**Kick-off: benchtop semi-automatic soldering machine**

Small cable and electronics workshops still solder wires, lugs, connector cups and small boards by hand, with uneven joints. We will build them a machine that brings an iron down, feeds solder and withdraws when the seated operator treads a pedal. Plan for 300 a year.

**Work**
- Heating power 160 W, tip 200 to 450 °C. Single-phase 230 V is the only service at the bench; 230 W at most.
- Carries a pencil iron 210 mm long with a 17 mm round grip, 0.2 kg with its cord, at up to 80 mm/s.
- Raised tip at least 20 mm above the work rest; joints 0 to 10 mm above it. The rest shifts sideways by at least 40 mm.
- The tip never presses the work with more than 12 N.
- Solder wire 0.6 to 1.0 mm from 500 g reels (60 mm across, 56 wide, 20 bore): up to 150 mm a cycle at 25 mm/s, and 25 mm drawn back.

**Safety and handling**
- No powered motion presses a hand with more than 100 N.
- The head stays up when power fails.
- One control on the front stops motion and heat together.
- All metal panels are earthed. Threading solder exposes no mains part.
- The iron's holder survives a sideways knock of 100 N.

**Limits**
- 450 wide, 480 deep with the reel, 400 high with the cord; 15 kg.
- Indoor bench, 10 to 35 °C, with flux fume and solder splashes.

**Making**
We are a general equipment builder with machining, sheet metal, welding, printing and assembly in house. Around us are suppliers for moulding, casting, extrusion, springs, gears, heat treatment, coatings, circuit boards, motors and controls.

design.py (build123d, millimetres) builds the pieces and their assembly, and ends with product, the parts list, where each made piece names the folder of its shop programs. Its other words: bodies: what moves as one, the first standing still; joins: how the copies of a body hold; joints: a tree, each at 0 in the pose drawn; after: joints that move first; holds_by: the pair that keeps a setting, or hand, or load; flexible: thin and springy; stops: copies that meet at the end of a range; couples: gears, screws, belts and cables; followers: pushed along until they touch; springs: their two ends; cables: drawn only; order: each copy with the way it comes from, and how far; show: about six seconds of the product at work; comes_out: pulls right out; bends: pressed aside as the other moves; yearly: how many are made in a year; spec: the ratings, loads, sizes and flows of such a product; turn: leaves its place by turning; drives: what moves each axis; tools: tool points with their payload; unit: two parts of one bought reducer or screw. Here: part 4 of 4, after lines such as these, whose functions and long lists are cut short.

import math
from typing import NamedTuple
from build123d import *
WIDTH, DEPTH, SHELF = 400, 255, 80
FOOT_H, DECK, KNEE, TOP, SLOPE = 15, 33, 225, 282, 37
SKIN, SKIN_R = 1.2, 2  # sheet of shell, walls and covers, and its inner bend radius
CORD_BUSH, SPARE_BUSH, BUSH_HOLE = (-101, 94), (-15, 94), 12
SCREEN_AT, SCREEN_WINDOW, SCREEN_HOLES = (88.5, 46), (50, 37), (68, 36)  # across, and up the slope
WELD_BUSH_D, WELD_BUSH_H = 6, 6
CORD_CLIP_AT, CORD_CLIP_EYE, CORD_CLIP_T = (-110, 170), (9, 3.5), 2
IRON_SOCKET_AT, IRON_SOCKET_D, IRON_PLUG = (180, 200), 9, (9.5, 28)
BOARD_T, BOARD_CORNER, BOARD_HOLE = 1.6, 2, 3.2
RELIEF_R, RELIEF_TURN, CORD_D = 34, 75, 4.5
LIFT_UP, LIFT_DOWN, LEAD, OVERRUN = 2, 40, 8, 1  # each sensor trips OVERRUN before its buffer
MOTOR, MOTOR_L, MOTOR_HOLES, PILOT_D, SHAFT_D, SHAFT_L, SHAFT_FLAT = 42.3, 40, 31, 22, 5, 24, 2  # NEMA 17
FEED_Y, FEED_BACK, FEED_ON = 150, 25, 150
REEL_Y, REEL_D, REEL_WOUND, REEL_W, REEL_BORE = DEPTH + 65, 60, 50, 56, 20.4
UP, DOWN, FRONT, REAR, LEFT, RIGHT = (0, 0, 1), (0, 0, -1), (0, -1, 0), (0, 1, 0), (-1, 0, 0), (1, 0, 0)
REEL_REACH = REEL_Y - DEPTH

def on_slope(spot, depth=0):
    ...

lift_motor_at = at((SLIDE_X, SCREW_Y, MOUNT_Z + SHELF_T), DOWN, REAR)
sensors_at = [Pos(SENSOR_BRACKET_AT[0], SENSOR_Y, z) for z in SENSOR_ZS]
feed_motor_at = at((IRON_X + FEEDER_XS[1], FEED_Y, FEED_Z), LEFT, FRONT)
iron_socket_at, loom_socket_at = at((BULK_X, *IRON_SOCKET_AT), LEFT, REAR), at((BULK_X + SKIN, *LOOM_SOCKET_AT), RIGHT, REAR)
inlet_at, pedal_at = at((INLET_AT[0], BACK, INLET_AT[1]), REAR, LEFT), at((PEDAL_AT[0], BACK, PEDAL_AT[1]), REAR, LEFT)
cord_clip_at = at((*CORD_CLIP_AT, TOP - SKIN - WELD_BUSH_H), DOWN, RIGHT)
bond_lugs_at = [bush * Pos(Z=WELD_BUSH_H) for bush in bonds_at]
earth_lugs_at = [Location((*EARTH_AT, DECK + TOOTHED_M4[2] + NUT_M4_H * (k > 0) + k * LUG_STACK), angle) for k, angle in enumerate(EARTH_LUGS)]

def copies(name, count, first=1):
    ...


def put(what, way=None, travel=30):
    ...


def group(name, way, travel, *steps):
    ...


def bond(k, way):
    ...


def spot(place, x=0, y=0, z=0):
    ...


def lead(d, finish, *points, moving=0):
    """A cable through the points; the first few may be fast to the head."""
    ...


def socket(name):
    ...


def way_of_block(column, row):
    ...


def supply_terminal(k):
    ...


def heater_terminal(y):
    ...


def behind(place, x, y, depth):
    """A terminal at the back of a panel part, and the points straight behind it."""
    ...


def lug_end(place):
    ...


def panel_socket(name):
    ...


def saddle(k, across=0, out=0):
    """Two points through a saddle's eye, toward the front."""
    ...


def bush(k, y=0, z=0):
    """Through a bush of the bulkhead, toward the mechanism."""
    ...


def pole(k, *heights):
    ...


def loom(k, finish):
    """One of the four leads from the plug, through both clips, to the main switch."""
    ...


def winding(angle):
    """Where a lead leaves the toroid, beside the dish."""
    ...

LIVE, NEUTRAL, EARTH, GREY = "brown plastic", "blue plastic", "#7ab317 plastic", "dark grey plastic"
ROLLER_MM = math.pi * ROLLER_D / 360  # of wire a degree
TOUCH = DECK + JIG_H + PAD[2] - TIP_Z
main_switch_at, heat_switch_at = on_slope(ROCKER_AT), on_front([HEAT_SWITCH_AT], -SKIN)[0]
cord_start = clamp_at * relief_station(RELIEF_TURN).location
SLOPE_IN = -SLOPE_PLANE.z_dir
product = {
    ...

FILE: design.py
    # Rails:
    #   230 V, 1.2 A: fused inlet, loom plug, red two-pole rocker, terminal block. The rocker is the stop: it cuts drives and heater together.
    #     All of it lies right of the bulkhead, in sleeved leads with insulated receptacles.
    #   36 V, 5.5 A: black rocker, transformer, heater unit, which sends 38 V at 400 kHz through the iron's socket and up its cord.
    #   24 V, 3.2 A: power supply, controller J1.      5 V, 0.5 A: converter U2 on the controller.      3.3 V, 0.1 A: U3 on the temperature board.
    # Loads and inputs:
    #   lift stepper, 0.38 A a phase: driver A1, J2, four cores.      feed stepper, 1 A a phase: driver A2, J3, four cores.
    #   home and lower limit sensors: J4 and J5, three cores each.      pedal, which plugs in at the rear: J6, two cores.      screen: J7, four cores.
    #   temperature board: J8, three cores; its J2 switches the heater unit, two cores.
    #   thermocouple: screened type K extension wire from the iron's socket to the screw plug J4 of the temperature board, so that the cold junction lies at the converter.
    #   Plugs are JST XH, but for J4 (Phoenix MC), the controller's J1 (JST VH) and its J7 (JST PH): on a board, no plug fits a socket of another pin-out.
    #   Earth: from the inlet to the rear cover and to the stud in the base; from the stud to shell, bulkhead, faceplate, power supply and heater unit, and by the cord to the tip.
    #   The leads of faceplate and rear cover have loops, so that these can be held 100 off. The cabinet lifts off with the loom's, the screen's and the iron's plug drawn and its earth lug off.
    "cables": [
        lead(CORD_D, "black rubber", spot(cord_start), spot(cord_start, z=6), (-97, 21, 333), (-99, 43, 322), (-101, 68, 305), (*CORD_BUSH, TOP - 2),
             (-101, 102, 265), (-101, 118, 258), (-101, 135, 263), *[spot(cord_clip_at, CORD_CLIP_EYE[0], y, CORD_CLIP_EYE[1]) for y in (12, 4, -4, -12)],
             (-103, 208, 260), (-112, 215, 230), (-108, 192, 205), *[spot(iron_socket_at, z=IRON_PLUG[1] + h) for h in (24, 8, 0)], moving=2),
        lead(4, "black rubber", *behind(iron_socket_at, 0, 2, 15), (50, 188, 165), (85, 192, 112), *heater_terminal(8)[::-1]),
        lead(2, "#2f8f46 plastic", *behind(iron_socket_at, -2, -2, 15)[:2], (-3, 170, 198), (-14, 158, 198), *saddle(2, -2), *saddle(3), (-15, 45, 200), (5, 45, 205), (20, 75, 215), (45, 100, 190), (56, 75, 150),
             *panel_socket("type K")[::-1]),
        lead(2, LIVE, *behind(inlet_at, -7, 3.5, 27), (2, 198, 145), (-18, 212, 172), *pole(2, -30, -18, -10)),
        lead(2, NEUTRAL, *behind(inlet_at, 7, 3.5, 27), (-12, 199, 145), (-24, 206, 172), *pole(0, -30, -18, -10)),
        *[loom(k, finish) for k, finish in enumerate((NEUTRAL, NEUTRAL, LIVE, LIVE))],
        lead(2, LIVE, *pole(3, -10, -18, -30), (-25, 215, 150), (-24, 185, 124), *saddle(0, -1.5), (-15, 135, 118), (6, 115, 95), *way_of_block(0, 0)[::-1]),
        lead(2, NEUTRAL, *pole(1, -10, -18, -30), (-27, 205, 152), (-24, 185, 129), *saddle(0, 1.5), (-10, 135, 124), (24, 115, 100), *way_of_block(2, 0)[::-1]),
        lead(2, LIVE, *way_of_block(1, 0), (55, 106, 90), *supply_terminal(0)[::-1]),
        lead(2, NEUTRAL, *way_of_block(3, 0), (65, 99, 84), *supply_terminal(1)[::-1]),
        lead(2, LIVE, *way_of_block(0, 1), (4, 118, 100), (-17, 92, 121), *saddle(1, -1.5), (-15, 45, 126), (5, 45, 148), (15, 75, 172), (45, 105, 162), (58, 85, 128), (59, 55, 115),
             *behind(heat_switch_at, -3.5, 0, 17.1)[::-1]),
        lead(2, LIVE, *winding(250), (0, 122, 116), (-17, 92, 126), *saddle(1, 1.5), (-15, 45, 131), (5, 45, 153), (15, 75, 177), (48, 108, 166), (65, 85, 128), (66, 55, 115),
             *behind(heat_switch_at, 3.5, 0, 17.1)[::-1]),
        lead(2, NEUTRAL, *way_of_block(2, 1), (29, 125, 96), (28, 133, 105), *winding(270)[::-1]),
        lead(4, "yellow plastic", *winding(335), (82, 167, 108), *heater_terminal(-20)[::-1]),
        lead(4, "red plastic", *supply_terminal(4), (80, 73, 92), *socket("power")[::-1]),
        lead(4, GREY, *socket("lift"), (-4, 103, 115), (-8, 109, 145), *bush(0, -2.2, 1.4), (-50, 106, 165), (-44, 88, 215), (-45, 79, 241), *[spot(lift_motor_at, 0, MOTOR / 2 + 6 + h, 4 - MOTOR_L) for h in (22, 8, 0)]),
        lead(4, GREY, *socket("feed"), (10, 105, 115), (-4, 114, 147), *bush(0, 2.2, 1.4), (-52, 122, 150), (-50, 142, 136), *[spot(feed_motor_at, 0, MOTOR / 2 + 6 + h, 4 - MOTOR_L) for h in (20, 8, 0)]),
        lead(4, GREY, *socket("home"), (-12, 92, 105), (-11, 110, 137), *bush(0, 0, -2.6), (-65, 114, 150), (-115, 114, 160), *[spot(sensors_at[1], 4, y, 3.5 + h) for y, h in ((8, 17), (0, 6), (0, 0))]),
        lead(4, GREY, *socket("limit"), (-16, 68, 86), (-12, 94, 78), (-13, 105, 62), *bush(1), (-75, 106, 52), (-115, 104, 50), *[spot(sensors_at[0], 4, y, -3.5 - h) for y, h in ((4, 18), (0, 6), (0, 0))]),
        lead(4, GREY, *socket("pedal"), (28, 98, 150), (-12, 115, 196), *saddle(2, 2)[::-1], (-14, 162, 192), (0, 190, 170), *behind(pedal_at, 0, 0, 14)[::-1]),
        lead(4, GREY, *socket("screen"), (34, 45, 130), (34, 62, 185), (52, 68, 208), *behind(on_slope(SCREEN_AT, SKIN + WELD_BUSH_H), -26.5, 0, BOARD_T + 6)[::-1]),
        lead(4, GREY, *socket("panel"), (72, 48, 95), (88, 90, 140), (130, 95, 165), (146, 60, 146), *panel_socket("power")[::-1]),
        lead(3, GREY, *panel_socket("heater"), (57, 60, 162), (58, 100, 205), (75, 150, 200), (88, 172, 130), *heater_terminal(-6)[::-1]),
        lead(2, EARTH, *behind(inlet_at, 0, 7.5, 27), (25, 185, 125), (66, 156, 104), (74, 151, 66), *lug_end(earth_lugs_at[0])[::-1]),
        lead(2, EARTH, *lug_end(earth_lugs_at[1]), (84, 150, 70), (86, 190, 96), *heater_terminal(22)[::-1]),
        lead(2, EARTH, *lug_end(earth_lugs_at[2]), (77, 99, 70), (86, 84, 90), *supply_terminal(2)[::-1]),
        lead(2, EARTH, *lug_end(earth_lugs_at[3]), (60, 140, 85), (85, 215, 110), (120, 232, 98), (165, 230, 90), *lug_end(bond_lugs_at[0])[::-1]),
        lead(2, EARTH, *lug_end(earth_lugs_at[4]), (60, 102, 75), (72, 105, 130), (105, 110, 150), (135, 70, 135), (130, 30, 114), *lug_end(bond_lugs_at[2])[::-1]),
        lead(2, EARTH, *lug_end(earth_lugs_at[5]), (46, 134, 70), (15, 132, 78), (-8, 129, 72), *lug_end(bond_lugs_at[3])[::-1]),
        lead(2, EARTH, *lug_end(bond_lugs_at[1]), (70, 232, 185), (85, 200, 215), (62, 165, 200), (32, 170, 160), (6, 198, 138), *behind(inlet_at, 0, 7.5, 27)[1::-1]),
    ],
    "order": [
        put("Base-1"),
        put(copies("Foot boss", 4), DOWN),
        put(copies("Skirt nut", 2), RIGHT, 10), put(copies("Skirt nut", 2, 3), LEFT, 10),
        put(copies("Terminal nut", 2) + copies("Bulkhead nut", 3) + copies("Standoff", 8) + ["Transformer nut-1", "Earth stud-1"], DOWN),
        put(copies("Foot", 4), DOWN), put(copies("Foot screw", 4), DOWN),
        *[put(part, UP) for part in ("Earth lock washer-1", "Earth lug-1", "Earth nut-1", *copies("Earth lug", 5, 2), "Earth lock washer-2", "Earth nut-2")],
        put(["Controller board-1", "Heater unit-1", "Power supply-1", "Transformer pad-1", "Terminal block-1"], UP, 50),
        put("Transformer-1", UP, 50), put(["Transformer pad-2", "Transformer spacer-1"], UP, 50), put("Transformer dish-1", UP),
        put(copies("Board screw", 8) + copies("Terminal screw", 2), UP), put("Transformer screw-1", UP, 60), put(copies("Supply screw", 2), DOWN),
        *group("bulkhead", UP, 30,
               put("Bulkhead-1"), put("Weld bush-12", RIGHT), put(copies("Cover nut", 2, 8), FRONT), put(copies("Loom socket nut", 2) + copies("Lead bush", 2) + ["Iron socket-1"], LEFT), *bond(4, RIGHT),
               put(copies("Saddle", 4) + ["Iron socket nut-1", "Loom socket-1"], RIGHT), put(copies("Loom socket screw", 2), RIGHT),
               put(["Mains inlet-1", "Pedal socket-1"], REAR, 40), put(copies("Inlet screw", 2), REAR), put(copies("Inlet nut", 2) + ["Pedal socket nut-1"], FRONT)),
        put(copies("Bulkhead screw", 3), UP),
        *group("needle holder", UP, 30, put("Needle holder-1"), put(copies("Deck dowel", 2, 3), DOWN),
               *group("needle", UP, 30, put("Needle block-1"), put("Needle-1", FRONT), put("Needle screw-1", LEFT)), put("Swivel washer-1", LEFT), put("Swivel screw-1", LEFT)),
        put(copies("Holder screw", 2), DOWN),
        *group("jig", UP, 30, put("Jig-1"), put("Jig pad-1", UP), put("Jig fence-1", LEFT), put(copies("Fence screw", 2), LEFT)),
        put("Jig washer-1", DOWN), put("Jig screw-1", DOWN), put("Jig lock screw-1", UP),
        *group("slide", UP, 80,
               put("Upright-1"), put(copies("Shelf dowel", 2), REAR), put("Guide rail-1", FRONT), put(copies("Rail screw", 6), FRONT), put("Short guide block-1", UP, 120), put("Guide block-1", UP, 80),
               put("Carriage-1", FRONT), put(copies("Carriage screw", 4), FRONT),
               # The drive is built along its screw, each part locked as it goes on, and then set on the two dowels
               *group("drive", REAR, 70,
                      put("Lead screw-1"), put("Set collar-1", UP, 45), put("Collar set screw-1", RIGHT),
                      *group("bearing", UP, 40, put("Bearing block-1"), put(["Screw bearing outer ring-1", "Screw bearing inner ring-1"], UP), put(copies("Bearing screw", 2), UP)),
                      put("Set collar-2", UP), put("Collar set screw-2", RIGHT), put("Coupling-1", UP), put("Coupling screw-1", RIGHT),
                      *group("lift motor", UP, 30, put("Motor mount-1"), put(["Stepper-1", "Stepper rotor-1"], UP, 40), put(copies("Lift motor screw", 4), DOWN)),
                      put("Coupling screw-2", LEFT),
                      *group("nut", DOWN, 75, put("Nut bracket-1"), put("Screw nut-1", UP), put(copies("Nut screw", 4), UP), put("Sensor flag-1", REAR), put(copies("Flag screw", 2), REAR))),
               put(copies("Mount screw", 4), FRONT),
               put(copies("Nut bracket screw", 2), FRONT),  # last, so that the nut settles on the screw
               *[put(copies(part, 2), RIGHT) for part in ("Buffer bush", "Buffer", "Buffer washer", "Buffer screw")],
               *group("sensors", LEFT, 30, put("Sensor bracket-1"), put(copies("Slot sensor", 2), RIGHT), put(copies("Sensor screw", 4), RIGHT)),
               put(copies("Sensor bracket screw", 2), LEFT),
               put("Head block-1", FRONT), put(copies("Head block screw", 4), FRONT, 40),
               *group("rod", DOWN, 40, put("Float rod-1"), put("Rod clip-1", LEFT, 15), put("Float spring-1", UP, 80)),
               put("Rod washer-1", UP), put("Rod screw-1", UP, 50),
               *group("arm", FRONT, 30, put("Clamp arm-1"), put("Head plate-1", REAR), put(copies("Plate screw", 2, 3), REAR)),
               put(copies("Plate screw", 2), FRONT),
               *group("slide foot", DOWN, 30, put("Slide foot-1"), put(copies("Deck dowel", 2), DOWN)), put(copies("Upright screw", 2), DOWN)),
        put(copies("Slide foot screw", 4), DOWN),
        put("Guide tube-1", REAR, 120),
        *group("feeder", REAR, 30,
               put("Feeder body-1"), put(["Stepper-2", "Stepper rotor-2"], RIGHT, 40), put(copies("Feed motor screw", 4), LEFT, 40), put("Feed wheel-1", LEFT), put("Wheel set screw-1", UP),
               put("Wire guide-1", FRONT),
               *group("lever", LEFT, 30, put("Pinch lever-1"),
                      *group("idler", LEFT, 20, put("Idler wheel-1"), put(["Idler bearing outer ring-1", "Idler bearing inner ring-1"], LEFT)),
                      put("Idler screw-1", LEFT)),
               put(copies("Pivot bush", 2), LEFT), put("Release cam-1", LEFT), put(copies("Pivot washer", 2), LEFT), put(copies("Pivot screw", 2), LEFT), put("Inlet guide-1", REAR),
               put("Pinch stud-1", UP), put("Pinch spring-1", UP, 40), put("Pinch nut-1", UP), put("Pinch lock nut-1", UP)),
        put(copies("Feeder screw", 2), DOWN),
        *group("cabinet", UP, 300,
               put("Shell-1"), put(copies("Faceplate nut", 3) + ["Slot guard-1"], REAR), put("Cover nut-7", FRONT), put(copies("Weld bush", 4), SLOPE_IN), put(copies("Weld bush", 3, 13), DOWN),
               *[step for k in (1, 2, 3) for step in group(f"cleat {k}", REAR, 30, put(f"Front cleat-{k}"), put(f"Cleat nut-{k}", UP))],
               *group("left wall", LEFT, 30, put("Left wall-1"), put(copies("Cover nut", 3), FRONT), put(copies("Door nut", 4), RIGHT)),
               *group("right wall", RIGHT, 30, put("Right wall-1"), put(copies("Cover nut", 3, 4), FRONT), put("Weld bush-9", LEFT)),
               *bond(1, LEFT), put(copies("Cord bush", 2), UP), put(["Cord clip-1", *copies("Loom clip", 2)], DOWN), put(copies("Cord clip screw", 3), DOWN),
               put("Screen-1", SLOPE_IN), put(copies("Screen screw", 4), SLOPE_IN), put(["Main switch-1", "Main switch paddle-1"], -SLOPE_IN, 40)),
        put(copies("Skirt screw", 2), LEFT), put(copies("Skirt screw", 2, 3), RIGHT), put(copies("Skirt shim", 4), DOWN, 12), put(copies("Cleat screw", 3), DOWN),
        {"put": ["Loom plug-1"], "path": [(0, 0, 15), (30, 0, 0), (0, 70, 0)]},
        *group("panel", FRONT, 40, put("Faceplate-1"), put(copies("Weld bush", 4, 5) + ["Weld bush-11"], REAR), *bond(3, REAR), put(["Heater switch-1", "Blanking plug-1"], FRONT),
               *group("temperature board", REAR, 30, put("Temperature board-1"), put(copies("Key switch", 3) + copies("Key stem", 3) + ["Digits-1", "Digit light-1"], FRONT), put(copies("Key cap", 3), FRONT)),
               put(copies("Temperature board screw", 4), REAR)),
        put(copies("Faceplate screw", 3), FRONT),
        *group("iron", FRONT, 40,
               put(["Iron handle-1", "Iron grip-1", "Iron end cap-1", "Iron strain relief-1", "Iron collar-1", "Iron heater-1", "Iron sensor-1"]),
               put("Tip-1", DOWN), put("Tip sleeve-1", DOWN, 70), put("Sleeve nut-1", DOWN, 80)),
        put("Clamp cap-1", FRONT), put(copies("Clamp screw", 2), FRONT), put("Iron plug-1", LEFT, 20),
        *group("rear cover", REAR, 40, put("Rear cover-1"), put(copies("Reel bracket nut", 4) + ["Weld bush-10"], FRONT), *bond(2, FRONT),
               put(copies("Reel bracket", 2), REAR), put(copies("Reel bracket screw", 4), REAR)),
        put(copies("Cover screw", 9), REAR),
        put("Solder wire-1", REAR, 300), put("Solder reel-1", UP, 60), put("Reel axle-1", LEFT, 70), put("Axle screw-1", RIGHT),
        put("Reel door-1", LEFT), put(copies("Door screw", 4), LEFT),
    ],
    "show": [
        {"move": {"lift": LIFT_UP - OVERRUN, "feed": -12 / ROLLER_MM}, "seconds": 0.8},
        {"move": {"lift": TOUCH}, "seconds": 1.2},
        {"move": {"lift": TOUCH - 4}, "seconds": 0.4},
        {"move": {"feed": 1 / ROLLER_MM}, "seconds": 1, "steady": True},
        {"light": True, "seconds": 0.6},
        {"move": {"feed": -12 / ROLLER_MM}, "seconds": 0.6},
        {"move": {"lift": TOUCH}, "seconds": 0.3},
        {"move": {"lift": 0, "feed": 0}, "seconds": 1.1},
    ],
    "spec": {"size": [WIDTH, SHELF + DEPTH + REEL_REACH + REEL_D / 2, None], "grams": 13000, "volts": 230, "watts": 230, "hot": {"Tip-1": 450, "Iron heater-1": 400, "Iron handle-1": 45, "Heater unit-1": 55},
             "work": [{"drive": "feed", "by": "motor", "out": "wire", "travel": FEED_BACK + FEED_ON, "newtons": 5, "rated": 250}],
             "loads": [{"on": "Tip-1", "newtons": 11, "way": UP}, {"joint": "lift", "newtons": 75}, {"joint": "pinch", "newtons": 50},
                       {"on": "Clamp arm-1", "newtons": 100, "way": RIGHT}, {"on": "Jig-1", "newtons": 100, "way": DOWN},
                       {"on": "Shell-1", "newtons": 100, "way": REAR, "at": (-60, 0, 60)}]},
}
